**Hand-over after the visit to the school-supplies distributor**

They want a 25-key USB MIDI keyboard controller for music rooms and for pupils to take home. It makes no sound itself; it plays the software on a computer. They forecast 200,000 a year.

**Playing**
- 25 piano-style keys that report how hard they are struck. Naturals at least 17 mm from one to the next, at least 6 mm of dip at the front, and light enough for a child of eight.
- Eight finger-drum pads, each at least 25 mm square, all within a spread hand (170 mm corner to corner). They report both the blow and a held press.
- Eight knobs whose settings can be read with the power off.
- Pitch bend and modulation for the left hand. Bend must return to the middle by itself.
- Ten buttons that are felt to click. Pads, and buttons that hold a mode, show their state by light.

**Fitting in**
- It goes in a school bag: at most 350 x 200 x 50 mm and 0.9 kg.
- One USB type B cable, at the right-hand end, where the desks have their hubs. No other supply; at most 500 mA at 5 V.
- A sustain pedal with a 6.35 mm plug, at the rear.

**Use**
- Indoors, on dusty desks.
- Pupils lean on it. With 40 N on the keys or the panel it must neither crack nor touch the desk.
- A million strokes on the busiest keys.

**Money**
It sells at 99 euros, so it may cost us 30 euros packed.

**Who makes it**
We are a consumer-electronics assembler. Our regular suppliers cover sheet-metal stamping, circuit boards, die casting, springs, plastics moulding, printing, turned parts, rubber goods, plating, extrusions, converted films and foams, and catalogue components.

---

## What the brief fixes

A bag sets the size, a child's finger the key force, and a leaning pupil the strength. I design for 50 N, a quarter above the 40 N asked, at the middle of the key bed and on the panel. Thirty euros for 25 keys, eight pads, eight knobs and ten buttons means few pieces, so wherever one moulding can do two jobs, it does.

| Choice | Taken | Rival | Why the rival loses |
|---|---|---|---|
| Key spacing | 19.7 mm | a piano's 23.5 mm | 15 x 23.5 = 352.5 mm of keys alone, over the 350 mm limit |
| Key action | combs of keys on bending webs | single keys on an axle with coil springs | 25 keys and 25 springs against 7 mouldings |
| Pads | two rows of four | one row | 8 x 25 = 200 mm even at the smallest size, over 170 mm |
| Pad sensing | force-sensing film | piezo discs | they feel a blow but not a held press |
| Knobs | potentiometers | endless encoders | no setting to read with the power off |
| Bend and modulation | one thumbstick | two wheels | two axles, two potentiometers and a spring against one bought module |
| Key bed | ribbed plastic | an added 1 mm steel plate | 300 x 90 x 1 mm weighs 0.21 kg and takes 0.75 kg to 0.96 kg |

## Fitting the controls behind the keys

The keys take the front 86 mm of a 181 mm deep case, and the controls the rest: stick at the left, pads in the middle, knobs at the right. Pads are 29 mm square at 35 and 35.5 mm spacing, 149 mm corner to corner.

The potentiometers set the main board 9 mm below the panel face. The stick can't share that board: its lever ends 19 mm above its own board, and its cap would stand 10 mm higher, making the whole about 53 mm high. It gets a small board of its own, 19 mm down on long bosses, and the height stays at 43.4 mm.

## Keys that are their own hinges

Neighbouring naturals are 1 mm apart, too little for sound tool steel between them. So an octave is three interleaved combs: C E G B, D F A, and the five sharps. Within a natural comb the gaps are 20.7 mm. The three spines, each 1.6 mm thick, stack on shared screws and taper pins. The top C stands alone.

Each key hangs on a forked web 16.5 mm long, with two legs of about 3 mm. A 5.5° stroke lowers a natural's tip by 79.5 x sin 5.5° = 7.6 mm. Mean strain is 0.096 rad x 0.65 mm / 16.5 mm = 0.4%; I estimate 0.6 to 0.7% at the worst point, to be proved by a life test. The web thins from 1.6 mm at the key to 1 mm at the spine, because the silicone dome under the key pushes up harder than the finger pushes down, and the bending moment falls toward the spine.

A toe under each key meets a ledge in the tray, which levels the keys. Naturals land on a front felt strip, sharps on a sloping rear one. Webs this soft would give way if someone leaned on a key's rear, so a fin under the hinge lands on the key board after 0.3 mm.

## Telling a soft note from a loud one

Each dome holds two carbon pills, moulded 1.1 and 2.1 mm above the board. They close one after the other, and the interval gives the velocity. That makes 50 contacts, in a matrix of 7 x 8 lines; these need 15 cores, and the flat cable is drawn with 14, so it must gain one. Each has a diode, or chords would produce false notes.

## Pads, buttons and light

A 24 mm square boss under each pad presses printed film on to electrodes, through a 0.1 mm spacer that holds it off until then. The main board would bend under drumming, so a foam block, squeezed from 10 to 9 mm, backs it from the tray. Each button stands on a sloping silicone web that folds over with a click and travels 1.4 mm. Translucent silicone lets lamps on the board light the pads and eight of the buttons.

## A case that is also the chassis

The tray carries keys, key board and cushions, which saves a separate chassis. Ribs stiffen its key bed. The top shell carries the other two boards. Its front skirt is a strip about 11 mm high and 297 mm long, so six hooks tie it to the tray. Six props behind the keys pass panel loads through the key spines into the tray.

## Materials and processes

| Piece | Material | Process | What it asks of the shape |
|---|---|---|---|
| Tray | ABS | injection moulding, one slide for the USB window | wells and ledges formed from below |
| Top shell | ABS | injection moulding, textured tool | 2 mm wall, openings along the pull |
| Keys | ABS | injection moulding, polished tools with slides | hollow keys, 1.3 mm walls, closely held webs |
| Knobs | ABS, chromed | injection moulding, plating | cored skirt, masked bore |
| Stick cap | ABS | injection moulding, two slides | cored neck |
| Contact strips, mats, buttons | silicone | compression moulding, all but the pad mat on carbon pills | flat base sheet, thin webs |
| Sensor sheet, spacer | PET | die cutting; the sheet is also screen printed | flat outlines |
| Cushions, pad block | felt, foam | die cutting | stock thickness |
| Three boards | FR4 | etched and routed | 1.6 mm thick |

ABS gives glossy keys straight from the tool, without paint. At 200,000 a year the moulds spread thin, so cost favours moulded detail over added parts.

**Bought:** potentiometers, stick module, USB socket, pedal jack, carbon pills, cables, feet, the boards' chips, diodes, lamps and connectors (not drawn), and 34 thread-forming screws of one diameter in three lengths.

## Order of assembly

1. Stick cushions and foam block into the tray.
2. Pull the contact strips' pegs through the key board and plug the 200 mm flat cable in underneath; screw it down.
3. Hook in the sharps, then the naturals and the top C, with their rears raised. Lower the spines on to the pins and screw them down.
4. Lay mats and sensor film in the top shell; screw in the main board, then the stick board with its cap on.
5. Plug in the stick's lead, and the flat cable's other end with the top lying open behind the tray.
6. Set the top on the right end wall and swing it down, so that the USB socket enters its window. Drive ten screws from below.
7. Add knobs and feet; calibrate.

## Check against the brief

- **Size:** met; 318 x 181 x 43.4 mm, about 44 mm high with the stick tilted.
- **Mass:** met by calculation at 0.75 kg; to be weighed.
- **Key spacing and dip:** met; 19.7 mm and 7.6 mm.
- **Key velocity:** two contacts a key; to be tested.
- **Touch:** to be tested; about 0.6 N at a natural's tip. A sharp's lever is 43 mm against 79.5 mm, so it needs nearly twice that, about 1.1 N. Whether a child of eight plays that easily is open; if not, the sharps need softer domes.
- **Pads:** size and reach met; blow and held press to be tested.
- **Knobs:** met; pointer and dots show the setting.
- **Bend:** met; the stick centres itself. Modulation springs back too.
- **Buttons:** ten; the click, about 3.5 N, is to be tested.
- **State lights:** lamps under all pads and eight buttons; brightness to be tested.
- **USB and power:** type B at the right end, met; 0.6 W / 5 V = 120 mA by estimate, to be measured.
- **Pedal:** met; 6.4 mm bore at the rear.
- **40 N:** to be tested. At 50 N I estimate that the key bed sags 1.9 mm of the 3 mm under it. The panel's sag and the peak stress in both mouldings have still to be worked out, before the tools are cut.
- **Million strokes:** to be tested on the webs and the silicone domes. With ABS at about 2300 MPa, 0.7% strain is some 16 MPa at each stroke, which must first be compared with the chosen grade's fatigue curve.
- **Dust:** to be tested. Silicone covers the contacts, but nothing is sealed, and a spilled drink gets in.
- **30 euros:** not costed; parts, moulds, assembly and packing must be priced before release. Combs, the tray as chassis and the single stick module serve it.

Two smaller compromises: the ledges that stop rising keys have no felt, so release may be heard, and the knobs hold by crush ribs alone.

design.py (build123d, millimetres) builds the pieces and their assembly, and ends with product, the parts list, where each made piece names the folder of its shop programs. Its other words: bodies: what moves as one, the first standing still; joins: how the copies of a body hold; joints: a tree, each at 0 in the pose drawn; holds_by: the pair that keeps a setting, or hand, or load; stops: copies that meet at the end of a range; cables: drawn only; order: each copy with the way it comes from, and how far; show: about six seconds of the product at work; bends: pressed aside as the other moves; limbs: a latch, tab or flap that bends as part of its piece; carries: the load of its use; yearly: how many are made in a year; spec: the ratings, loads, sizes and flows of such a product; turn: leaves its place by turning. Part 1 of 2:

FILE: design.py
"""25-key USB MIDI controller with pads, knobs and a thumbstick.

Pieces are drawn square to the sloping panel: x from the front edge to the rear, y from the middle
toward the low notes, z = 0 on the panel's face. DECK sets that frame on the desk.
"""
from itertools import pairwise
from math import atan, copysign, cos, degrees, radians, sin, tan

from build123d import *


# Case
DEPTH, HALF, WALL, TILT = 181, 159, 2, 1.5
DRAFT, RIB, FIT = 0.6, 1.2, 0.3
FRONT_Z, REAR_Z, FRONT_LEAN, REAR_LEAN = -22.5, -24.5, 14, 4.5
EDGE_R, BEVEL, LAND, SEAM, END_WALL = 6, 4, 0.4, 0.1, 2.8
SHELL_HALF = HALF - BEVEL + WALL - LAND  # the shell laps 0.4 over each end wall
GATE_X = DEPTH - 0.1  # a narrow land for the gate, low on the rear skirt
BASE_Z, BASE_X = -25.6, (12.5, 166)
RECESS_TOP, RECESS_FOOT, RECESS_Z = (56.5, 128), (46, 136), -13.5
WELL_X, WELL_HALF, WELL_R = 86, 148.6, 1.4
RAIL_Z, FRONT_WALL_X = -11.5, 5.1  # top of the front skirt, and the tray's wall behind it
CHEEK_Z, GUSSETS = -7, (36, 57, 80)  # the walls beside the keys stand on the tray's gussets
FOOT_H, FEET = 3, [(x, y) for x in (18, 158) for y in (-125, 125)]
BED_RIBS, CROSS_RIBS, BED_RIB = (24, 30), (-123, -78, -45, -20, 15, 37.5, 60, 95, 122), 1.4  # the grid that stiffens the key bed

# Thread-forming screws, 2.9 mm, and their bosses
SCREW_D, PILOT_D, CLEAR_D, BOSS_D, HEAD_WELL_D, TOWER_D, TOWER_CAP = 2.9, 2.3, 3.2, 5.8, 6.2, 8.6, 1.6
END_SCREW_Y = 152.5
CASE_SCREWS = [(x, y, -13) for x in (101.5, 173) for y in (-END_SCREW_Y, -36, 37.5, END_SCREW_Y)]
CASE_SCREWS += [(16, y, -11) for y in (-END_SCREW_Y, END_SCREW_Y)]
MAIN_SCREWS = [(120.2, -60.5), (120.2, -121.5), (146, -121.5), (170, -60.5), (136.75, 2.5), (136.75, 72.5), (128.75, 130)]

# Keys; a place in an octave is measured from its low end
PITCH, KEY_GAP, KEY_WALL, KEY_TOP = 19.7, 1, 1.3, 1.7
OCTAVE = 7 * PITCH
OCTAVES = [7.5 * PITCH - i * OCTAVE for i in range(3)]
SHARPS, SHARP_W, NOTCH_W, NOTCH_X = (18.2, 40.9, 75.9, 98.5, 121.1), 9.8, 11, 36
TIP_X, TIP_Z, HEEL_X, HEEL_Z, LIP, TIP_R = 5.2, 1, 85, -1, 2.5, 1
NOSE_X, CREST_X, CREST_Z, SHARP_HEEL_Z = 38, 42, 6, 1
FACE_X, KEY_Z, STROKE = 13, -10, 5.5  # a natural's tip goes down 7.6 mm
# The forked web is hinge and spring. It thins toward the spine, so that it is evenly stressed, and is blended at both roots
WEB_X, WEB_T, WEB_W, FORK_W, ROOT_R = 75, 1, 9.4, 3.4, 1
SPINE_X, SPINE_W, SPINE_T = 91.5, 6.8, 1.6
HINGE_X, SPINE_MID, BACK_X = 84.7, SPINE_X + SPINE_W / 2, WEB_X - 1.7
SPINE_Z = [KEY_Z + i * SPINE_T for i in range(3)]
SPINE_HOLES, TOP_HOLES = (5, 47.5, 88, 133), (PITCH / 2,)
SPINE_PROPS = [y - p for y in OCTAVES[:2] for p in (26, 68, 104)]  # the panel bears through the spines on the tray
SPINE_PINS, TOP_PINS, PIN_D, PIN_TAPER, PIN_PLAY = (15, 99), (3.4, PITCH - 3.4), 3.2, 6, 0.06  # taper pins in the tray aim the keys
# A fin in the fork ends right under the hinge, where a stroke doesn't lower it; it lands on the key board if the key's rear is leant on
FIN_T, FIN_FOOT, FIN_GAP, KEY_RIB, SHARP_ROOF_Z = 1.5, 1.6, 0.3, 1, 0
TOE_L, TOE_W, TOE_T, TOE_GRIP, LEG_T = 2.8, 6, 1.5, 2, 2
NATURAL_TOE_Z, SHARP_TOE_Z = RAIL_Z - TOE_T, -17.5
HOOKS, HOOK_W, HOOK_X = [side * i * PITCH for side in (-1, 1) for i in (1.5, 3.5, 5.5)], 2, 3.5  # the front skirt hooks into the tray
# The naturals' legs land on the front cushion. The sharps land flat on the sloping rear one, which the naturals arch over
CUSHIONS, CUSHION_W, CUSHION_T, CUSHION_HALF = [(FACE_X, NATURAL_TOE_Z - TOE_T, 0), (44, KEY_Z, STROKE)], 8, 2, 147
ARCH = [(CUSHIONS[1][0] + x, KEY_Z + z) for x, z in ((-3, 0), (-2, 1.5), (CUSHION_W + 1, 1.5), (CUSHION_W + 2, 0))]

# Key contacts
PCB = 1.6
KEY_BOARD_X, KEY_BOARD_HALF, KEY_BOARD_Z = (53.5, 91), 146.5, -16
# The domes are 50 Shore A; a key at rest is drawn 0.5 into its dome, and it takes about 0.6 N at a natural's tip to sound a note
DOME_X, DOME, DOME_H, ROOF_Z, STRIP_W = 64, (15.4, 9.4), 6.5, 4.3, 20
SKIN, SKIRT, CUP_D, CONE_H = 0.4, 22, 4.8, 0.9
PILL_X, PILL_D, PILL_T, PILL_GAPS = 3, 2.5, 0.5, (2.1, 1.1)
PEG_D, PEG_X, BARB_D, BARB_H, TAIL_D, TAIL_L = 2, 7.5, 2.5, 1.5, 1.3, 4.5

# Panel
MAIN_X, MAIN_HALF, MAIN_Z = (100, 176), 151.5, -9
MAT_T, PAD_MAT_T, SQUEEZE, FILM_T, VENT = 1, 2, 0.25, 0.1, 0.4
PAD_MAT_Z = MAIN_Z + 2 * FILM_T  # on the spacer and the sensor sheet
PAD, PAD_PITCH, PAD_TOP, PAD_ROWS = 29, 35, 3, (119, 154.5)
PADS = [(x, 90 - i * PAD_PITCH) for x in PAD_ROWS for i in range(4)]
PAD_MID, PAD_MAT, PAD_WEB, PAD_TRAVEL = (136.75, 37.5), (71, 139.6), 1.8, 0.2
SENSOR, LAMP_LANE, SPACER_WINDOW = 24, 5, 28.4  # each pad bears on a sensor this square, with its lamp in the middle
PAD_CELLS = [(x - PAD_MID[0], y - PAD_MID[1]) for x, y in PADS]
BUTTON, BUTTON_TOP, BUTTON_ROW, BUTTON_PITCH = (8, 13.5), 2, 13.5, 22
BUTTON_X = 108.5
BUTTON_LAMP, BUTTON_TRAVEL, BUTTON_PILL_D = 4.4, 1.4, 4
BUTTON_RISE, BUTTON_RUN, BUTTON_SKIN = 2, 1.5, 0.46  # the web, 40 Shore A, folds over with a click at about 3.5 N
PAD_BUTTONS = [(BUTTON_X, -50 - i * BUTTON_PITCH) for i in range(3)]
MODE_BUTTONS = [(BUTTON_X + i * BUTTON_ROW, 119 + j * BUTTON_PITCH) for i in range(3) for j in range(2)]
BLACK_BUTTONS = [MODE_BUTTONS.pop(0), (BUTTON_X, -124)]
BUTTONS = MODE_BUTTONS + PAD_BUTTONS + BLACK_BUTTONS
KNOBS = [(x, -45 - i * 30.5) for x in (161.5, 130.5) for i in range(4)]
KNOB_SET = (135, 135, 135, 135, -45, -55, -70, -80)
KNOB_D, KNOB_TOP_D, KNOB_H, KNOB_SWEEP, FLUTES, DIAL_R, DOTS = 15.6, 11, 8, 270, 20, 10, 11
SHAFT_D, SHAFT_FLAT, SHAFT_TOP = 6, 4.5, MAIN_Z + 15  # 6 mm flatted potentiometer shaft, 15 high
SEAT_PLAY, CRUSH = 0.1, 0.25  # knobs and stick cap: play in the seat, and interference across its ribs
POT_PINS, POT_LUGS = [(-7, y) for y in (-2.5, 0, 2.5)], [(0, y) for y in (-4.4, 4.4)]
STICK, CAP_D, CAP_TOP, STICK_HOLE_D, STICK_TILT = (158, 130), 15.6, 10.5, 16.6, 20
PIVOT_Z, STICK_Z, DOME_R = -12.5, -19, 13
LEVER_D, LEVER_FLATS, LEVER_END, LEVER_H = 4, 3, 6, 12.5  # 4 x 3 mm thumbstick lever, its tip 19 above the board
STICK_SCREWS = [(STICK[0], STICK[1] + y) for y in (-17, 17)]
STICK_PINS = [(-8.5, y) for y in (-2.5, 0, 2.5)] + [(x, -8.5) for x in (-2.5, 0, 2.5)]
STICK_LUGS = [(x, y) for x in (-5, 5) for y in (-5, 5)]
BLOCK, BLOCK_Z = (54, 120, 10), -19.6

# Sockets under the main board
USB_X, USB_Y, USB, TONGUE_Z = 145, -158.2, (12, 16.3, 10.8), -5  # USB 2.0 type B receptacle
USB_PINS, USB_LUGS = [(x, y) for x in (-1.25, 1.25) for y in (13, 15)], [(x, 10.3) for x in (-6, 6)]
JACK_X, JACK_Y, JACK_DROP, JACK_NOSE_D = 175, -91, 6.5, 9.5
JACK_PINS = [(x, y) for x in (-21, -6) for y in (-5, 5)]
UNDER_Z = MAIN_Z - PCB

# Connectors of the flat cable and of the stick's lead
RIBBON_Y, RIBBON_KEY_X, RIBBON_MAIN_X = -108.5, 86, 107
LEAD_Y, LEAD_X = 141, (128, 142)

DECK = Pos(-DEPTH / 2, 0, FOOT_H - BASE_Z * cos(radians(TILT))) * Rot(0, -TILT, 0)
UPRIGHT = (Align.CENTER, Align.CENTER, Align.MIN)


def slope(angle):
    return tan(radians(angle))


def base_z(x):
    return BASE_Z - x * slope(TILT)


def seat_z(x, z):
    """The seat of the cushion that a key's point x, z meets at the end of its stroke."""
    return z - (HINGE_X - x) * slope(STROKE) - CUSHION_T


def on_seat(x, z, tilt):
    """Where a cushion lies: the middle of its underside."""
    return Pos(x + CUSHION_T * slope(tilt), 0, seat_z(x, z)) * Rot(Y=-tilt) * Pos(X=CUSHION_W / 2)


def block(x0, x1, y0, y1, root, tip, r=0, draft=DRAFT):
    """A drafted block that grows from the level root, and has these sizes at the level tip."""
    more = abs(tip - root) * slope(draft)
    way = 1 if tip > root else -1
    with BuildPart() as part:
        with BuildSketch(Plane(((x0 + x1) / 2, (y0 + y1) / 2, root), (1, 0, 0), (0, 0, way))):
            size = x1 - x0 + 2 * more, y1 - y0 + 2 * more
            RectangleRounded(*size, r + more) if r else Rectangle(*size)
        extrude(amount=abs(tip - root), taper=draft)
    return part.part


def post(x, y, d, root, tip, draft=DRAFT):
    """A drafted round post that is d across at its tip."""
    h = abs(tip - root)
    with BuildPart() as part:
        with Locations(Plane((x, y, root), z_dir=(0, 0, tip - root))):
            Cone(d / 2 + h * slope(draft), d / 2, h, align=UPRIGHT) if draft else Cylinder(d / 2, h, align=UPRIGHT)
    return part.part


def across(points, half=HALF + 1):
    """An outline in x and z, run along the keyboard."""
    with BuildPart() as part:
        with BuildSketch(Plane.XZ):
            Polygon(*points, align=None)
        extrude(amount=half, both=True)
    return part.part


def hood(inset, half):
    """Front, top and rear of the case, set in by inset; it runs on below the base."""
    def front(z):
        return (z - FRONT_Z) * slope(FRONT_LEAN) + inset / cos(radians(FRONT_LEAN)), z

    def rear(z):
        return DEPTH - (z - REAR_Z) * slope(REAR_LEAN) - inset / cos(radians(REAR_LEAN)), z

    with BuildPart() as part:
        add(across([front(-35), rear(-35), rear(-inset), front(-inset)], half))
        fillet(part.edges().filter_by(Axis.Y).group_by(Axis.Z)[-1], EDGE_R - inset)
    return part.part


def bevelled(inset):
    """The hood with the bevel round each end."""
    with BuildPart() as part:
        add(hood(inset, HALF))
        ends = part.faces().filter_by(Axis.Y).edges()
        chamfer([e for e in ends if e.center().Z > -34], BEVEL - inset)
    return part.part


def belly(inset=0):
    """All that lies above the bevelled base and between the drafted end walls."""
    outline = [(-12, 30), (-2, FRONT_Z + 1), (4, FRONT_Z - 2), *[(x, base_z(x)) for x in BASE_X],
               (DEPTH - 4, REAR_Z - 3.6), (DEPTH + 2, REAR_Z + 1.8), (DEPTH + 12, 30)]
    half = HALF - (END_WALL if inset else 0) + 44 * slope(DRAFT)
    with BuildPart() as part:
        add(across([(x, z + inset) for x, z in outline]))
        with BuildSketch(Plane.XY.offset(40).reverse()):
            Rectangle(3 * DEPTH, 2 * half)
        extrude(amount=80, taper=DRAFT, mode=Mode.INTERSECT)
        fillet([e for e in part.edges() if abs(e.center().Y) > 100 and e.center().Z < FRONT_Z + inset + 0.5], 1)
    return part.part


def key_opening():
    return block(-10, WELL_X, -WELL_HALF, WELL_HALF, 1, RAIL_Z)


def jack_notch():
    # In the rear skirt, for the pedal jack
    r = JACK_NOSE_D / 2 + FIT
    with BuildPart() as notch:
        with BuildSketch(Plane.YZ.offset(DEPTH - 4)):
            with Locations((JACK_Y, UNDER_Z - JACK_DROP)):
                Circle(r)
                Trapezoid(2 * (r + 10 * slope(2)), 10, 88, align=(Align.CENTER, Align.MAX))
        extrude(amount=5)
    return notch.part


def pilot(x, y, mouth, floor):
    return post(x, y, PILOT_D - 2 * abs(mouth - floor) * slope(DRAFT), mouth, floor)


def rail_hook():
    """A rib behind the front skirt. Its finger slides down the tray's front wall into a slot."""
    back = FRONT_WALL_X - 0.2
    with BuildPart() as hook:
        add(across([(back, RAIL_Z), (back - 0.13, -24), (HOOK_X + 0.6, -24), (HOOK_X + 0.15, -23.2), (HOOK_X + 0.1, -21.9), (1.5, -21), (HOOK_X, RAIL_Z)]))
        add(block(0, FACE_X, -HOOK_W / 2, HOOK_W / 2, RAIL_Z, -24), mode=Mode.INTERSECT)
    return hook.part


def make_top_shell():
    with BuildPart() as tongues:
        add([block(0, DEPTH, side * (HALF - END_WALL - 0.85) - 0.5, side * (HALF - END_WALL - 0.85) + 0.5, -1, -5, draft=4) for side in (-1, 1)])
        add(hood(WALL - 0.5, HALF), mode=Mode.INTERSECT)
    with BuildPart() as room:
        add(hood(WALL, HALF))
        add(block(-10, WELL_X - 1, -WELL_HALF - 1.6, WELL_HALF + 1.6, 1, CHEEK_Z), mode=Mode.SUBTRACT)
    with BuildPart() as shell:
        add(bevelled(0))
        Box(2 * GATE_X, 2 * SHELL_HALF, 100, mode=Mode.INTERSECT)
        add(belly(), mode=Mode.INTERSECT)
        add(room.part, mode=Mode.SUBTRACT)
        add([key_opening(), jack_notch()], mode=Mode.SUBTRACT)
        fillet(shell.edges().sort_by_distance((WELL_X, 0, 0))[0], WELL_R)
        # A tongue inside each end wall closes the seam, centres the shell and backs the wall; hooks hold the front skirt
        add(tongues.part)
        with Locations([(0, y) for y in HOOKS]):
            add(rail_hook())
        # Stiffeners behind the keys and from the cheeks to the screws, and props that stand on the key spines
        screw_x, cheek = CASE_SCREWS[0][0], WELL_HALF + 0.9
        add([block(x - RIB / 2, x + RIB / 2, -cheek, cheek, -1, z) for x, z in ((SPINE_X - 0.4, -4.4), (screw_x, -6))])
        add([block(WELL_X - 3, screw_x, y - RIB / 2, y + RIB / 2, -1, -8) for y in (-cheek, cheek)])
        add([block(SPINE_X, screw_x, y - RIB / 2, y + RIB / 2, -1, SPINE_Z[2] + SPINE_T) for y in SPINE_PROPS])
        # Ribs that clamp the mats and part the pads' light
        clamp = MAIN_Z - SQUEEZE
        frames = [(x - BUTTON_ROW / 2, x + BUTTON_ROW / 2, y - 9.2, y + 9.2) for x, y in BUTTONS]
        ribs = sorted({rib for a, b, c, d in frames for rib in ((a, a, c, d), (b, b, c, d), (a, b, c, c), (a, b, d, d))})
        add([block(a - RIB / 2, b + RIB / 2, c - RIB / 2, d + RIB / 2, -1, clamp + MAT_T) for a, b, c, d in ribs])
        x0, x1, y0, y1 = PAD_ROWS[0] - 16.9, PAD_ROWS[1] + 16.9, PADS[3][1] - 16.9, PADS[0][1] + 16.9
        ribs = [(x, x, y0, y1) for x in (x0, PAD_MID[0], x1)] + [(x0, x1, y, y) for y in (y0, y1, *[y + PAD_PITCH / 2 for _, y in PADS[1:4]])]
        add([block(a - RIB / 2, b + RIB / 2, c - RIB / 2, d + RIB / 2, -1, PAD_MAT_Z + PAD_MAT_T - SQUEEZE) for a, b, c, d in ribs])
        # Screw bosses
        bosses = CASE_SCREWS + [(*p, MAIN_Z) for p in MAIN_SCREWS] + [(*p, STICK_Z) for p in STICK_SCREWS]
        add([post(x, y, BOSS_D, -1, z) for x, y, z in bosses])
        add([pilot(x, y, z, -1.4) for x, y, z in bosses], mode=Mode.SUBTRACT)
        # Windows
        with BuildSketch():
            with Locations(PADS):
                RectangleRounded(PAD + 2 * FIT, PAD + 2 * FIT, 1.5 + FIT)
            with Locations(BUTTONS):
                RectangleRounded(BUTTON[0] + 2 * FIT, BUTTON[1] + 2 * FIT, 1 + FIT)
            with Locations(KNOBS):
                Circle(KNOB_D / 2 + 0.5)
        extrude(amount=-WALL, mode=Mode.SUBTRACT)
        with Locations(STICK):
            CounterSinkHole(STICK_HOLE_D / 2, STICK_HOLE_D / 2 + 1, WALL)
        # The dots that each knob is read by, larger at its two stops
        for count, r in ((DOTS, 0.35), (2, 0.5)):
            with Locations(KNOBS), PolarLocations(DIAL_R, count, -KNOB_SWEEP / 2, KNOB_SWEEP, endpoint=True):
                Hole(r, 0.3)
    return shell.part


def end_recess(side, more=0):
    """The trapezoid hollow low in an end wall, deeper at its foot."""
    def outline(y, foot_y, grow):
        (a, b), (c, d) = RECESS_FOOT, RECESS_TOP
        corners = [(a - 4.5 - grow, foot_y, -32), (b + 1.5 + grow, foot_y, -32), (d + grow, y, RECESS_Z + grow), (c - grow, y, RECESS_Z + grow)]
        face = Face(Wire.make_polygon([(x, side * y, z) for x, y, z in corners]))
        return face.fillet_2d(3 + grow, face.vertices().group_by(Axis.Z)[-1])

    return Solid.make_loft([outline(HALF, HALF, more + 0.1).outer_wire(), outline(HALF - 1 - more, HALF - 2.4 - more, more - 0.9).outer_wire()], True)


def tray_cores():
    # Formed from below are the screw wells, and a window under each catch; a sharp's toe sinks freely into its window
    wells = [post(x, y, HEAD_WELL_D, -32, z - TOWER_CAP) for x, y, z in CASE_SCREWS]
    holes = [post(x, y, CLEAR_D, z - TOWER_CAP, z, 0) for x, y, z in CASE_SCREWS]
    windows = [block(x0 + 1.4, x1 + (4.2 if z == SHARP_TOE_Z else 0.2), y - TOE_W / 2 - 0.5, y + TOE_W / 2 + 0.5, -32, z, draft=1)
               for x0, x1, y, z in CATCHES]
    return wells + holes + windows


def usb_window(reach=6):
    with BuildPart() as part:
        with BuildSketch(Plane((USB_X, -HALF + END_WALL + 1, UNDER_Z - USB[2] / 2), (1, 0, 0), (0, -1, 0))):
            RectangleRounded(USB[0] + 1, USB[2] + 2 * FIT, 0.6)
        extrude(amount=reach)
    return part.part


def cushion_seat(x, z, tilt):
    with BuildPart() as seat:
        add(block(x, x + CUSHION_W + 0.2, -CUSHION_HALF, CUSHION_HALF, -32, seat_z(x, z) + 1, r=2))
        split(bisect_by=Plane(on_seat(x, z, tilt)), keep=Keep.BOTTOM)
    return seat.part


def jack_saddle():
    """Carries the pedal jack's nose, and closes the notch below it."""
    with BuildPart() as saddle:
        add(block(JACK_X + 0.8, JACK_X + 2.4, JACK_Y - 7, JACK_Y + 7, -32, UNDER_Z - JACK_DROP - 2.5))
        with Locations(Pos(JACK_X, JACK_Y, UNDER_Z - JACK_DROP) * Rot(Y=90)):
            Cylinder(JACK_NOSE_D / 2 + 0.1, 10, mode=Mode.SUBTRACT)
    return saddle.part


def pin_d(z):
    return PIN_D - 2 * (z - KEY_Z) * slope(PIN_TAPER)

def make_tray():
    # Raised seats for the cushions and the pad block; the high ones are hollow from below, between the cross ribs
    pad_seat = PAD_MID[0] - BLOCK[0] / 2, PAD_MID[0] + BLOCK[0] / 2, PAD_MID[1] - BLOCK[1] / 2, PAD_MID[1] + BLOCK[1] / 2, BLOCK_Z
    x, z, _ = CUSHIONS[1]
    cells = pairwise((-CUSHION_HALF, *[y + side for y in CROSS_RIBS for side in (1, -1)], CUSHION_HALF))
    hollows = [pad_seat] + [(x, x + CUSHION_W + 0.2, *ys, seat_z(x, z) + 0.3) for ys in list(cells)[::2]]
    with BuildPart() as room:
        add(belly(WALL))
        add([end_recess(side, WALL) for side in (-1, 1)], mode=Mode.SUBTRACT)
    with BuildPart() as tray:
        add(belly())
        add(room.part, mode=Mode.SUBTRACT)
        add([block(HOOK_X, FRONT_WALL_X + 0.5, y - HOOK_W / 2 - 1.5, y + HOOK_W / 2 + 1.5, -20, -26) for y in HOOKS], mode=Mode.SUBTRACT)
        add([block(*pad_seat[:4], -32, BLOCK_Z, r=2), jack_saddle(), *[cushion_seat(*c) for c in CUSHIONS]])
        # Ribs under the key board and the key spines, low walls at front and rear, the grid of the key bed, gussets
        end, bed_z, spine_rib = HALF - 1.6, KEY_BOARD_Z - PCB, SPINE_X + 1.6
        ribs = [(x, *ys, z) for x, z in ((HINGE_X, bed_z), (spine_rib, KEY_Z)) for ys in ((-end, RIBBON_Y - 12), (RIBBON_Y + 12, end))]
        ribs += [(DOME_X, -end, end, bed_z), (FRONT_WALL_X + RIB / 2, 2 - WELL_HALF, WELL_HALF - 2, RAIL_Z), (DEPTH - 4.4, -end, end, REAR_Z + 0.8)]
        add([block(x - RIB / 2, x + RIB / 2, y0, y1, -32, z) for x, y0, y1, z in ribs])
        add([block(spine_rib, SPINE_X + SPINE_W, y - RIB / 2, y + RIB / 2, -32, KEY_Z) for y in SPINE_PROPS])
        add([block(x - BED_RIB / 2, x + BED_RIB / 2, -end, end, -32, bed_z) for x in BED_RIBS])
        add([block(BED_RIBS[0], spine_rib, y - BED_RIB / 2, y + BED_RIB / 2, -32, bed_z) for y in CROSS_RIBS])
        add([block(x - RIB / 2, x + RIB / 2, *ys, -32, CHEEK_Z) for x in GUSSETS for ys in ((-end, -WELL_HALF), (WELL_HALF, end))])
        # Catches over the keys' toes, which level and guide them
        add([block(x0, x1, y - TOE_W / 2 - 2, y + TOE_W / 2 + 2, -32, z + TOE_T) for x0, x1, y, z in CATCHES])
        # Screw towers, the inner ones with a funnel that centres the shell's boss; bosses, and pins for the key spines
        add([post(x, y, TOWER_D, -32, z + (1.2 if abs(y) < WELL_HALF else 0)) for x, y, z in CASE_SCREWS])
        add([post(x, y, BOSS_D + FIT, z + 1.3, z, 15) for x, y, z in CASE_SCREWS if abs(y) < WELL_HALF], mode=Mode.SUBTRACT)
        add([post(SPINE_MID, y, PIN_D, -32, KEY_Z) + post(SPINE_MID, y, pin_d(z), KEY_Z, z, PIN_TAPER) for y, z in KEY_PINS])
        add([block(x - 3.6, x + 3.6, *sorted((y, copysign(HALF - 1, y))), -32, z) for x, y, z in CASE_SCREWS if abs(y) > WELL_HALF])
        bosses = [(*p, KEY_Z) for p in KEY_SCREWS] + [(*p, bed_z) for p in KEY_BOARD_SCREWS]
        add([post(x, y, BOSS_D, -32, z) for x, y, z in bosses])
        add(belly(), mode=Mode.INTERSECT)
        add(bevelled(WALL + SEAM), mode=Mode.INTERSECT)
        add([pilot(x, y, z, base_z(x) + 1.6) for x, y, z in bosses], mode=Mode.SUBTRACT)
        add([block(a + 1.8, b - 1.8, c + 1.8, d - 1.8, -32, z - WALL, r=0.5) for a, b, c, d, z in hollows], mode=Mode.SUBTRACT)
        add(tray_cores(), mode=Mode.SUBTRACT)
        add([end_recess(side) for side in (-1, 1)], mode=Mode.SUBTRACT)
        add(usb_window(), mode=Mode.SUBTRACT)
        # The channel, wider at its mouth, that leads the USB socket down to its window
        with BuildSketch(Plane.XZ.offset(HALF - 2)), Locations((USB_X, UNDER_Z - USB[2] - FIT)):
            Trapezoid(USB[0] + 3.2, 20, 87, rotation=180, align=(Align.CENTER, Align.MAX))
        extrude(amount=-1.4, mode=Mode.SUBTRACT)
    return tray.part


def tail(note):
    """Low and high edge of a natural key between its sharps, from the octave's low end."""
    low, high = note * PITCH + KEY_GAP / 2, (note + 1) * PITCH - KEY_GAP / 2
    return (max([low] + [s + NOTCH_W / 2 for s in SHARPS if abs(s - low) < NOTCH_W]),
            min([high] + [s - NOTCH_W / 2 for s in SHARPS if abs(s - high) < NOTCH_W]))


TAILS = [sum(tail(note)) / 2 for note in range(7)]
CATCHES = [(FRONT_WALL_X, FACE_X - TOE_L + TOE_GRIP, i * PITCH, NATURAL_TOE_Z) for i in range(-7, 8)]
CATCHES += [(NOSE_X - TOE_L - 2, NOSE_X - TOE_L + TOE_GRIP, y - s, SHARP_TOE_Z) for y in OCTAVES[:2] for s in SHARPS]
DOMES = sorted(TAILS + list(SHARPS)) + [OCTAVE + PITCH / 2]
PEGS = [(DOME_X + x, -(DOMES[i] + DOMES[i + 1]) / 2) for i in (0, 3, 6, 8, 10) for x in (-PEG_X, PEG_X)]
KEY_Y = [OCTAVES[0] - y for y in DOMES[:12]] + [OCTAVES[1] - y for y in DOMES]
BETWEEN_KEYS = [(a + b) / 2 for a, b in pairwise(KEY_Y)]
KEY_BOARD_SCREWS = [(HINGE_X, BETWEEN_KEYS[i]) for i in (23, 19, 14, 9, 4, 0)]
KEY_PINS = [(y - p, SPINE_Z[2] + SPINE_T) for y in OCTAVES[:2] for p in SPINE_PINS] + [(OCTAVES[2] - p, KEY_Z + 2.4) for p in TOP_PINS]
KEY_SCREWS = [(SPINE_MID, y - h) for y in OCTAVES[:2] for h in SPINE_HOLES] + [(SPINE_MID, OCTAVES[2] - h) for h in TOP_HOLES]


def web(level):
    top, wall_x = level + SPINE_T, WEB_X - 0.1
    under = [(WEB_X - 0.8, level - 1.2), (wall_x, level - 1.2), (wall_x, level)] if level > KEY_Z else [(WEB_X - 0.8, level), (WEB_X, level)]
    with BuildPart() as part:
        with BuildSketch(Plane.XZ) as profile:
            Polygon(*under, (SPINE_X - 1, top - WEB_T), (SPINE_X, level), (SPINE_X + 1, level), (SPINE_X + 1, top),
                    (WEB_X, top), (WEB_X, top + 1.2), (WEB_X - 0.8, top + 1.2), align=None)
            for corner, r in [((SPINE_X - 1, top - WEB_T), 3), ((WEB_X, top), ROOT_R)] + [(p, ROOT_R) for p in under[2:]]:
                fillet(profile.vertices().sort_by_distance(corner)[0], r)
        extrude(amount=WEB_W, both=True)
        add(block(BACK_X, SPINE_MID, -WEB_W / 2, WEB_W / 2, top + 2, level - 2), mode=Mode.INTERSECT)
        add(block(BACK_X, SPINE_X, -FORK_W / 2, FORK_W / 2, level - 2, top + 2, r=FORK_W / 2 - 0.1), mode=Mode.SUBTRACT)
    return part.part


def fin(level, roof):
    top, foot, back = level + SPINE_T, KEY_BOARD_Z + FIN_GAP, HINGE_X + FIN_FOOT / 2
    with BuildPart() as part:
        with BuildSketch(Plane.XY.offset(top)) as plan:
            Polygon((BACK_X, -FIN_T / 2), (WELL_X, 0.12 - FIN_T / 2), (WELL_X, FIN_T / 2 - 0.12), (BACK_X, FIN_T / 2), align=None)
        extrude(amount=roof - top)
        extrude(plan.sketch, foot - top, taper=DRAFT)
        add(across([(WEB_X - 0.8, KEY_Z), (WEB_X, KEY_Z), (back - FIN_FOOT, foot), (back, foot), (back + 0.2, top), (HEEL_X - 0.6, roof), (WEB_X - 0.8, roof)]), mode=Mode.INTERSECT)
    return part.part


def key(plan, side, inside, middle, toe, level, natural):
    """A hollow key from its plan and side outlines, with ribs over its dome (a sharp's also over its cushion), a toe (x, y, top), its web and its fin."""
    draft, edge_r, roof = (DRAFT, 0.5, HEEL_Z - 1) if natural else (2.5, 0.8, SHARP_ROOF_Z + 0.4)
    ribs = [DOME_X - 5, DOME_X, DOME_X + 5] + ([] if natural else [CUSHIONS[1][0] + x for x in (2, CUSHION_W - 1.5)])
    with BuildPart() as hollow:
        with BuildSketch(Plane.XY.offset(KEY_Z)):
            Polygon(*plan, align=None)
            offset(amount=-KEY_WALL, kind=Kind.INTERSECTION)
        extrude(amount=15, taper=draft)
        add(across(inside), mode=Mode.INTERSECT)
        add([block(x - KEY_RIB / 2, x + KEY_RIB / 2, middle - PITCH, middle + PITCH, CREST_Z, KEY_Z) for x in ribs], mode=Mode.SUBTRACT)
    x, y, z = toe
    with BuildPart() as leg:
        add(across([(x, KEY_Z), (x - 0.1, z), (x - TOE_L, z), (x - TOE_L, z - TOE_T), (x + LEG_T - 0.1, z - TOE_T), (x + LEG_T, KEY_Z)]))
        add(block(0, DOME_X, y - TOE_W / 2, y + TOE_W / 2, KEY_Z, z - TOE_T), mode=Mode.INTERSECT)
    with BuildPart() as part:
        with BuildSketch(Plane.XY.offset(KEY_Z)):
            Polygon(*plan, align=None)
        extrude(amount=17, taper=draft)
        add(across(side), mode=Mode.INTERSECT)
        if natural:
            fillet([e for e in part.edges() if e.center().X < TIP_X and e.length < 2 * LIP], TIP_R)
        top = [f for f in part.faces() if f.normal_at().Z > 0.3]
        fillet([e for e in ShapeList(top).edges() if e.center().X < HEEL_X - 1 and e.center().Z > -0.9], edge_r)
        add(hollow.part, mode=Mode.SUBTRACT)
        add(leg.part)
        with Locations((0, middle)):
            if not natural:  # the heel is cored from the rear
                add(across([(WEB_X, HEEL_Z - 1), *sharp_roof(), (HEEL_X, HEEL_Z - 1)], 3.2), mode=Mode.SUBTRACT)
            add([web(level), fin(level, roof)])
    return part.part


def sharp_roof():
    return [(WEB_X, SHARP_ROOF_Z - 0.1), (HEEL_X, SHARP_ROOF_Z)]


def heel(level, natural):
    """The rear of a key: up its rear wall, then out over the web. A natural's step narrows the gap at the panel's edge."""
    wall = [(WEB_X - 0.1, KEY_Z), (WEB_X, level + SPINE_T)]
    if natural:
        return wall + [(WEB_X, -2.9), (WELL_X - 0.3, -2.8), (WELL_X - 0.4, -1.9), (HEEL_X, -1.9), (HEEL_X - 0.2, HEEL_Z)]
    return wall + [(WEB_X, HEEL_Z - 0.1), (HEEL_X, HEEL_Z), (HEEL_X - 0.2, SHARP_HEEL_Z)]


def natural(note, level, notched=True):
    low, high = -note * PITCH - KEY_GAP / 2, -(note + 1) * PITCH + KEY_GAP / 2
    a, b = [-y for y in tail(note)] if notched else (low, high)
    plan = [(0, low), (0, high), (NOTCH_X, high), (NOTCH_X, b), (SPINE_X, b), (SPINE_X, a), (NOTCH_X, a), (NOTCH_X, low)]
    plan = [p for p in plan if plan.count(p) == 1]
    side = [(TIP_X, TIP_Z), (TIP_X - 0.1, TIP_Z - LIP), (FACE_X, TIP_Z - LIP - 0.3), (FACE_X, KEY_Z), *ARCH, *heel(level, True)]
    inside = [(FACE_X + LEG_T + 0.2, TIP_Z - KEY_TOP - 0.2), (FACE_X + LEG_T, KEY_Z), (BACK_X, KEY_Z), (BACK_X - 0.2, HEEL_Z - KEY_TOP + 0.3)]
    return key(plan, side, inside, (a + b) / 2, (FACE_X, (low + high) / 2, NATURAL_TOE_Z), level, True)


def sharp(place):
    plan = [(x, -place + y * SHARP_W / 2) for x, y in ((30, 1), (30, -1), (SPINE_X, -1), (SPINE_X, 1))]
    side = [(NOSE_X, KEY_Z), *heel(KEY_Z, False), (CREST_X, CREST_Z), (NOSE_X + 0.2, 0)]
    inside = [(NOSE_X + LEG_T, KEY_Z), (BACK_X, KEY_Z), (BACK_X - 0.2, SHARP_HEEL_Z - KEY_TOP + 1.4), (CREST_X + 1, CREST_Z - KEY_TOP), (NOSE_X + LEG_T + 0.2, 0)]
    return key(plan, side, inside, -place, (NOSE_X, -place, SHARP_TOE_Z), KEY_Z, False)


def comb(keys, level, length=OCTAVE, holes=SPINE_HOLES, pins=SPINE_PINS):
    # Keys on a spine. An octave is two interleaved combs of naturals and one of sharps, stacked on shared screws and pins
    d = pin_d(level) + PIN_PLAY
    with BuildPart() as part:
        add(block(SPINE_X, SPINE_X + SPINE_W, FIT - length, -FIT, level + SPINE_T, level, r=1))
        with Locations([(SPINE_MID, -h, level) for h in holes]):
            Hole(CLEAR_D / 2)
        # A round hole for one pin and a slot for the other
        with BuildSketch(Plane.XY.offset(level)):
            with Locations((SPINE_MID, -pins[0])):
                Circle(d / 2)
            with Locations((SPINE_MID, -pins[1])):
                SlotOverall(d + 2 * FIT, d, 90)
        extrude(amount=SPINE_T, taper=PIN_TAPER, mode=Mode.SUBTRACT)
        add(keys)
    return part.part


def make_sharp_keys():
    return comb([sharp(s) for s in SHARPS], SPINE_Z[0])


def make_keys_dfa():
    return comb([natural(n, SPINE_Z[1]) for n in (1, 3, 5)], SPINE_Z[1])


def make_keys_cegb():
    return comb([natural(n, SPINE_Z[2]) for n in (0, 2, 4, 6)], SPINE_Z[2])


def make_top_key():
    return comb([natural(0, KEY_Z, False)], KEY_Z, PITCH, TOP_HOLES, TOP_PINS)


def make_cushion():
    with BuildPart() as cushion:
        with BuildSketch():
            RectangleRounded(CUSHION_W, 2 * CUSHION_HALF, 2)
        extrude(amount=CUSHION_T)
    return cushion.part


def make_pad_block():
    with BuildPart() as foam:
        with BuildSketch():
            RectangleRounded(*BLOCK[:2], 2)
            with GridLocations(0, 2 * PAD_PITCH, 1, 2):
                Circle(5, mode=Mode.SUBTRACT)
        extrude(amount=BLOCK[2])
    return foam.part


def key_pills(count):
    return [(DOME_X + x, -y, gap) for y in DOMES[:count] for x, gap in zip((-PILL_X, PILL_X), PILL_GAPS)]


def make_pill(d):
    return post(0, 0, d, 0, PILL_T, 0)


def make_contact_strip(count):
    # The key presses a dome's deck. Each pill hangs in a cup of the deck by a cone of its own, which folds up when the pill has landed.
    shoulder, cone = ROOF_Z + 0.5, degrees(atan((CUP_D - PILL_D) / 2 / CONE_H))
    less, inner, lift = 2 * (shoulder - MAT_T) * slope(SKIRT), 2 * (MAT_T * slope(SKIRT) - SKIN / cos(radians(SKIRT))), SKIN / sin(radians(cone))
    with BuildPart() as dome:
        with BuildSketch(Plane.XY.offset(MAT_T)):
            SlotOverall(*DOME)
        extrude(amount=shoulder - MAT_T, taper=SKIRT)
        with BuildSketch(Plane.XY.offset(shoulder)):
            SlotOverall(DOME[0] - less, DOME[1] - less)
        extrude(amount=DOME_H - shoulder)
    with BuildPart() as hollow:
        with BuildSketch():
            SlotOverall(DOME[0] + inner, DOME[1] + inner)
        extrude(amount=ROOF_Z, taper=SKIRT)
        for x, gap in zip((-PILL_X, PILL_X), PILL_GAPS):
            add([post(x, 0, PILL_D, ROOF_Z, ROOF_Z - CONE_H, cone), post(x, 0, PILL_D, ROOF_Z, gap + PILL_T, 0)], mode=Mode.SUBTRACT)
            add([post(x, 0, PILL_D, ROOF_Z + lift, ROOF_Z + lift - CONE_H, cone), post(x, 0, CUP_D, ROOF_Z + lift, DOME_H, 0)])
    with BuildPart() as peg:
        with BuildSketch(Plane.XZ):
            neck, tip = -PCB - BARB_H, -PCB - BARB_H - TAIL_L
            Polygon((0, 0), (0, tip), (TAIL_D / 2 - 0.1, tip), (TAIL_D / 2, neck), (BARB_D / 2, -PCB), (PEG_D / 2, -PCB), (PEG_D / 2, 0), align=None)
        revolve(axis=Axis.Z)
    ends = -DOMES[count - 1] - 5.3, -DOMES[0] + 5.3
    with BuildPart() as strip:
        add(block(DOME_X - STRIP_W / 2, DOME_X + STRIP_W / 2, *ends, 0, MAT_T, r=1, draft=0))
        with Locations([(DOME_X, -y) for y in DOMES[:count]]):
            add(dome.part)
            add(hollow.part, mode=Mode.SUBTRACT)
        # A groove that lets the air out of the domes, and barbed pegs that are pulled through the board by their tails
        add(block(DOME_X - 1, DOME_X + 1, *ends, 0, VENT, draft=0), mode=Mode.SUBTRACT)
        with Locations(PEGS):
            add(peg.part)
    return strip.part


def boss_clearances(origin=(0, 0)):
    return [(x - origin[0], y - origin[1]) for x, y, *_ in CASE_SCREWS + MAIN_SCREWS]


def keytop(width, length, r, foot, top):
    with BuildPart() as part:
        with BuildSketch(Plane.XY.offset(foot)):
            RectangleRounded(width, length, r)
        extrude(amount=top - foot)
        fillet(part.edges().group_by(Axis.Z)[-1], 0.7)
    return part.part


def make_button_mat(places):
    # Each button stands on a sloping web; under it are a post for its pill, two pockets for the lamp's light and an air groove
    lean = degrees(atan(BUTTON_RUN / BUTTON_RISE))
    foot = BUTTON_RUN + MAT_T * slope(lean) - BUTTON_SKIN / cos(radians(lean))
    with BuildPart() as web:
        with BuildSketch(Plane.XY.offset(MAT_T)):
            RectangleRounded(BUTTON[0] + 2 * BUTTON_RUN, BUTTON[1] + 2 * BUTTON_RUN, 1 + BUTTON_RUN)
        extrude(amount=BUTTON_RISE, taper=lean)
    with BuildPart() as hollow:
        with BuildSketch():
            RectangleRounded(BUTTON[0] + 2 * foot, BUTTON[1] + 2 * foot, 1 + foot)
        extrude(amount=foot / slope(lean), taper=lean)
    groove = block(-BUTTON_ROW / 2, BUTTON_ROW / 2, -1, 1, 0, VENT, draft=0)
    cells = [(x - places[0][0], y - places[0][1]) for x, y in places]
    with BuildPart() as mat:
        with BuildSketch():
            with Locations(cells):
                Rectangle(BUTTON_ROW, BUTTON_PITCH)
            offset(amount=-0.1, kind=Kind.INTERSECTION)
            with Locations(boss_clearances(places[0]) if len(places) > 1 else []):
                Circle(BOSS_D / 2 + FIT, mode=Mode.SUBTRACT)
        extrude(amount=MAT_T)
        with Locations(cells):
            add([web.part, keytop(*BUTTON, 1, MAT_T, BUTTON_TOP - MAIN_Z)])
            add([hollow.part, groove, *[post(0, y, 3, 0, 7, 1) for y in (-BUTTON_LAMP, BUTTON_LAMP)]], mode=Mode.SUBTRACT)
            add(post(0, 0, BUTTON_PILL_D, MAT_T + BUTTON_RISE, BUTTON_TRAVEL + PILL_T, 0))
    return mat.part


def pad_sheet():
    with BuildSketch() as sheet:
        RectangleRounded(*PAD_MAT, 1)
        with Locations(boss_clearances(PAD_MID)):
            Circle(BOSS_D / 2 + FIT, mode=Mode.SUBTRACT)
    return sheet.sketch


def make_pad_mat():
    # Each pad, 50 Shore A, hangs on a flat web. Its broad boss, with a land that touches first, presses the sensor sheet wherever it is hit;
    # a slot takes the lamp's light up, and a groove lets the air out
    top, cell, half, web_z = PAD_TOP - PAD_MAT_Z, PAD / 2 + PAD_WEB, SENSOR / 2, PAD_MAT_T - SKIN
    with BuildPart() as mat:
        extrude(pad_sheet(), PAD_MAT_T)
        with Locations(PAD_CELLS):
            add(keytop(PAD, PAD, 1.5, PAD_MAT_T, top))
            add([block(-cell, cell, -cell, cell, 0, web_z, r=4.5, draft=0), block(-cell - 2, cell + 2, -1, 1, 0, 2 * VENT, draft=0)], mode=Mode.SUBTRACT)
            add([block(-a, a, -a, a, web_z, z, r=3, draft=0) for a, z in ((half, PAD_TRAVEL + 0.15), (half - 5, PAD_TRAVEL))])
            add([block(-half + 1, half - 1, -LAMP_LANE / 2 + 0.2, LAMP_LANE / 2 - 0.2, 0, top - 5, r=2, draft=1),
                 block(-cell + 1, cell - 1, -1, 1, 0, 2 * VENT, draft=0)], mode=Mode.SUBTRACT)
    return mat.part


def film(window):
    with BuildPart() as part:
        with BuildSketch():
            add(pad_sheet())
            with Locations(PAD_CELLS):
                add(window, mode=Mode.SUBTRACT)
        extrude(amount=FILM_T)
    return part.part


def make_sensor_sheet():
    # Polyester film with a hole for each lamp; a patch of force-sensing carbon ink is printed on its underside for each pad
    return film(Circle(2))


def make_sensor_spacer():
    # Self-adhesive film under the sensor sheet, which holds each patch off its electrodes until the pad is struck
    return film(RectangleRounded(SPACER_WINDOW, SPACER_WINDOW, 5))


def flatted(more=0):
    """The section of a potentiometer's shaft; its flat faces away from the pointer."""
    with BuildSketch() as section:
        Circle((SHAFT_D + more) / 2)
        with Locations((SHAFT_D / 2 - SHAFT_FLAT - more / 2, 0)):
            Rectangle(SHAFT_D, SHAFT_D, align=(Align.MAX, Align.CENTER), mode=Mode.SUBTRACT)
    return section.sketch


def crush_rib(x, y, root, length):
    """A round rib that hangs in a seat, with a point to lead the shaft in."""
    return post(x, y, 1, root, root - length, 0) + post(x, y, 0.4, root - length, root - length - 1, 16.7)

def make_knob():
    r, top_r = KNOB_D / 2, KNOB_TOP_D / 2
    with BuildPart() as knob:
        with BuildSketch(Plane.XZ) as profile:
            with BuildLine():
                Polyline((top_r + 0.3, 4.5), (top_r, KNOB_H), (0, KNOB_H), (0, -1), (r, -1), (r - 0.1, 0.6))
                RadiusArc((r - 0.1, 0.6), (top_r + 0.3, 4.5), 6)
            make_face()
            fillet(profile.vertices().group_by(Axis.Y)[-1].sort_by(Axis.X)[-1], 0.5)
        revolve(axis=Axis.Z)
        with PolarLocations(top_r + 0.7, FLUTES - 1, 360 / FLUTES, 360 - 360 / FLUTES), Locations(Pos(Z=5.5) * Rot(Y=-9)):
            Cylinder(0.75, 6.4, mode=Mode.SUBTRACT)
        # Pointer rib, over the top and down the side
        add(block(-0.3, top_r + 0.3, -0.65, 0.65, 1, KNOB_H + 0.3, r=0.4, draft=2.5))
        # Drafted seat for the shaft, four crush ribs that grip it, and the cored skirt
        extrude(Pos(Z=SHAFT_TOP) * flatted(SEAT_PLAY), -SHAFT_TOP - 1, taper=-0.5, mode=Mode.SUBTRACT)
        rib_r = (SHAFT_D - CRUSH) / 2 + 0.5
        add([crush_rib(SHAFT_D - SHAFT_FLAT - rib_r, y, SHAFT_TOP, 3) for y in (-1.5, 1.5)])
        add([crush_rib(rib_r * cos(radians(a)), rib_r * sin(radians(a)), SHAFT_TOP, 3) for a in (-50, 50)])
        with BuildSketch(Plane.XZ):
            Polygon((4.2, -1), (r - 1.3, -1), (r - 1.5, 0.2), (5.1, 1.6), (4.3, 1.6), align=None)
        revolve(axis=Axis.Z, mode=Mode.SUBTRACT)
    return knob.part


def lever_end(more=0):
    """The section of the stick's lever where two flats keep the cap from turning."""
    with BuildSketch() as section:
        Circle((LEVER_D + more) / 2)
        Rectangle(LEVER_FLATS + more, 2 * LEVER_D, mode=Mode.INTERSECT)
    return section.sketch


def make_stick_cap():
    """Its origin is the stick's pivot. The dome closes the hole in the panel."""
    r, top, skirt = CAP_D / 2, CAP_TOP - PIVOT_Z, radians(62)
    rim, inner = (DOME_R * sin(skirt), DOME_R * cos(skirt)), DOME_R - 1.5
    neck = (3.8, (DOME_R ** 2 - 3.8 ** 2) ** 0.5)
    with BuildPart() as cap:
        with BuildSketch(Plane.XZ) as profile:
            with BuildLine():
                under = (inner ** 2 - (rim[1] - 1) ** 2) ** 0.5, rim[1] - 1
                Polyline(under, (rim[0] + 0.05, under[1]), rim)
                RadiusArc(rim, neck, -DOME_R)
                RadiusArc(neck, (r, top - 2.2), 11)
                Polyline((r, top - 2.2), (r - 0.1, top), (r - 1.5, top))
                TangentArc((0, top - 0.8), (r - 1.5, top), tangent=(1, 0))
                Line((0, top - 0.8), (0, inner))
                RadiusArc((0, inner), under, inner)
            make_face()
            fillet(profile.vertices().group_by(Axis.Y)[-1].sort_by(Axis.X)[-1], 0.9)
        revolve(axis=Axis.Z)
        # A stem under the dome, its seat for the lever with a crush rib on each flat, and the cored neck
        add(post(0, 0, 6.8, inner, LEVER_H - LEVER_END))
        extrude(Pos(Z=LEVER_H) * lever_end(SEAT_PLAY), -LEVER_END, taper=-0.5, mode=Mode.SUBTRACT)
        add([crush_rib(side * ((LEVER_FLATS - CRUSH) / 2 + 0.5), 0, LEVER_H, 4) for side in (-1, 1)])
        add(post(0, 0, 2.2, LEVER_H, top - 3), mode=Mode.SUBTRACT)
    return cap.part


def shifted(origins, places):
    return [(a + x, b + y) for a, b in origins for x, y in places]


def board(outline, holes):
    """A bare circuit board; holes: {diameter: places}."""
    with BuildPart() as part:
        with BuildSketch():
            add(outline)
            for d, places in holes.items():
                with Locations(places):
                    Circle(d / 2, mode=Mode.SUBTRACT)
        extrude(amount=PCB)
    return part.part


def plate(x0, x1, y0, y1, r=1):
    with BuildSketch() as sketch:
        with Locations(((x0 + x1) / 2, (y0 + y1) / 2)):
            RectangleRounded(x1 - x0, y1 - y0, r)
    return sketch.sketch


def make_main_board():
    with BuildSketch() as outline:
        add(plate(*MAIN_X, -MAIN_HALF, MAIN_HALF))
        with Locations([(x + (3 if x > PAD_MID[0] else -3), y) for x, y, _ in CASE_SCREWS[:8]]):
            RectangleRounded(13, 7, 3, mode=Mode.SUBTRACT)
        add(plate(STICK[0] - 14.5, DEPTH, STICK[1] - 21.5, HALF, 2), mode=Mode.SUBTRACT)
    usb = [(USB_X, USB_Y)]
    return board(outline.sketch, {CLEAR_D: MAIN_SCREWS, 1: shifted(KNOBS, POT_PINS) + shifted(usb, USB_PINS),
                                  2.2: shifted(KNOBS, POT_LUGS) + shifted(usb, USB_LUGS), 1.5: shifted([(JACK_X, JACK_Y)], JACK_PINS)})


def make_key_board():
    return board(plate(*KEY_BOARD_X, -KEY_BOARD_HALF, KEY_BOARD_HALF), {CLEAR_D: KEY_BOARD_SCREWS, PEG_D: shifted([(0, y) for y in OCTAVES[:2]], PEGS)})


def make_stick_board():
    x, y = STICK
    return board(plate(x - 20, x + 9, y - 21, y + 21), {CLEAR_D: STICK_SCREWS, 1: shifted([STICK], STICK_PINS), 1.5: shifted([STICK], STICK_LUGS)})


def legs(places, d, way=-1):
    return [post(x, y, d, -way, way * 3, 0) for x, y in places]


def make_pot_body():
    with BuildPart() as body:
        with Locations((-1, 0)):
            Box(13, 9.8, 6.5, align=UPRIGHT)
        Cylinder(3.6, 7.3, align=UPRIGHT)
        add(post(0, 0, SHAFT_D + 0.1, 7.3, 2, 0), mode=Mode.SUBTRACT)
        add(legs(POT_PINS, 0.8) + legs(POT_LUGS, 2))
    return body.part


def make_pot_shaft():
    with BuildPart() as shaft:
        add(post(0, 0, SHAFT_D, MAIN_Z + 2, -1.5, 0))
        extrude(Pos(Z=-1.5) * flatted(), SHAFT_TOP + 1.5)
    return shaft.part


def make_stick_frame():
    pivot = PIVOT_Z - STICK_Z
    with BuildPart() as frame:
        Box(13, 13, pivot + 4, align=UPRIGHT)
        with Locations((-8, 0), Pos(0, -8) * Rot(Z=90)):
            Box(3, 9, pivot + 4, align=UPRIGHT)
        with Locations((0, 0, pivot)):
            Sphere(4.05, mode=Mode.SUBTRACT)
        add(post(0, 0, 4.25, pivot + 4, pivot, STICK_TILT), mode=Mode.SUBTRACT)
        add(legs(STICK_PINS, 0.8) + legs(STICK_LUGS, 1.3))
    return frame.part


def make_stick_lever():
    with BuildPart() as lever:
        Sphere(4)
        Cylinder(LEVER_D / 2, LEVER_H - LEVER_END, align=UPRIGHT)
        extrude(lever_end(), LEVER_H)
    return lever.part


def usb_mouth(more=0):
    """The 8.45 x 7.78 mouth of a USB-B receptacle, its two bevels away from the board."""
    with BuildSketch(Plane.XZ) as mouth:
        with Locations((0, -USB[2] / 2)):
            Rectangle(8.45 + more, 7.78 + more)
        chamfer(mouth.vertices().group_by(Axis.Y)[0], 1.5)
    return mouth.sketch


def usb_contacts():
    with BuildPart() as contacts:
        with Locations([(x, 6, TONGUE_Z + z) for x in (-1.25, 1.25) for z in (-1.8, 1.8)]):
            Box(1, 9, 0.4)
    return contacts.part


def make_usb_shell():
    with BuildPart() as shell:
        Box(*USB, align=(Align.CENTER, Align.MIN, Align.MAX))
        fillet(shell.edges().filter_by(Axis.Y), 0.4)
        extrude(usb_mouth(0.6), -9.5, mode=Mode.SUBTRACT)
        add(legs(USB_PINS, 0.7, 1) + legs(USB_LUGS, 1.8, 1) + [usb_contacts()])
    return shell.part


def make_usb_insert():
    with BuildPart() as insert:
        extrude(Pos(Y=0.4) * usb_mouth(0.6), -9.1)
        extrude(usb_mouth(), -8.9, mode=Mode.SUBTRACT)
        with Locations((0, 5, TONGUE_Z)):
            Box(5.6, 8.4, 3.2)
        add(usb_contacts(), mode=Mode.SUBTRACT)
    return insert.part


def make_pedal_jack():
    with BuildPart() as jack:
        Box(24, 15, 2 * JACK_DROP - 0.5, align=(Align.MAX, Align.CENTER, Align.MAX))
        with Locations(Plane.YZ.offset(DEPTH - JACK_X) * Pos(0, -JACK_DROP)):
            Cylinder(JACK_NOSE_D / 2, DEPTH - JACK_X, align=(Align.CENTER, Align.CENTER, Align.MAX))
            Hole(6.4 / 2, 31)  # takes a 6.35 mm phone plug
        add(legs(JACK_PINS, 1.3, 1))
    return jack.part


def make_screw(length):
    with BuildPart() as screw:
        Cylinder(2.75, 2.4, align=UPRIGHT)
        fillet(screw.edges().sort_by(Axis.Z)[-1], 1)
        with Locations((0, 0, 2.4)), PolarLocations(0, 2, 0, 180):
            Box(3, 0.7, 3, mode=Mode.SUBTRACT)
        add([post(0, 0, SCREW_D, 0, 2.3 - length, 0), post(0, 0, 0.6, 2.3 - length, -length, 26.5)])
    return screw.part


def make_foot():
    return post(0, 0, 8.4, 0, -FOOT_H, 15)


def at(x=0, y=0, z=0):
    return DECK * Pos(x, y, z)


if __name__ == "__main__":
    sharps, dfa, cegb, cushion, black_button = make_sharp_keys(), make_keys_dfa(), make_keys_cegb(), make_cushion(), make_button_mat(BLACK_BUTTONS[:1])
    knob, pot_body, pot_shaft, foot = make_knob(), make_pot_body(), make_pot_shaft(), make_foot()
    key_pill, button_pill = make_pill(PILL_D), make_pill(BUTTON_PILL_D)
    short, medium, long = make_screw(8), make_screw(9.5), make_screw(13)
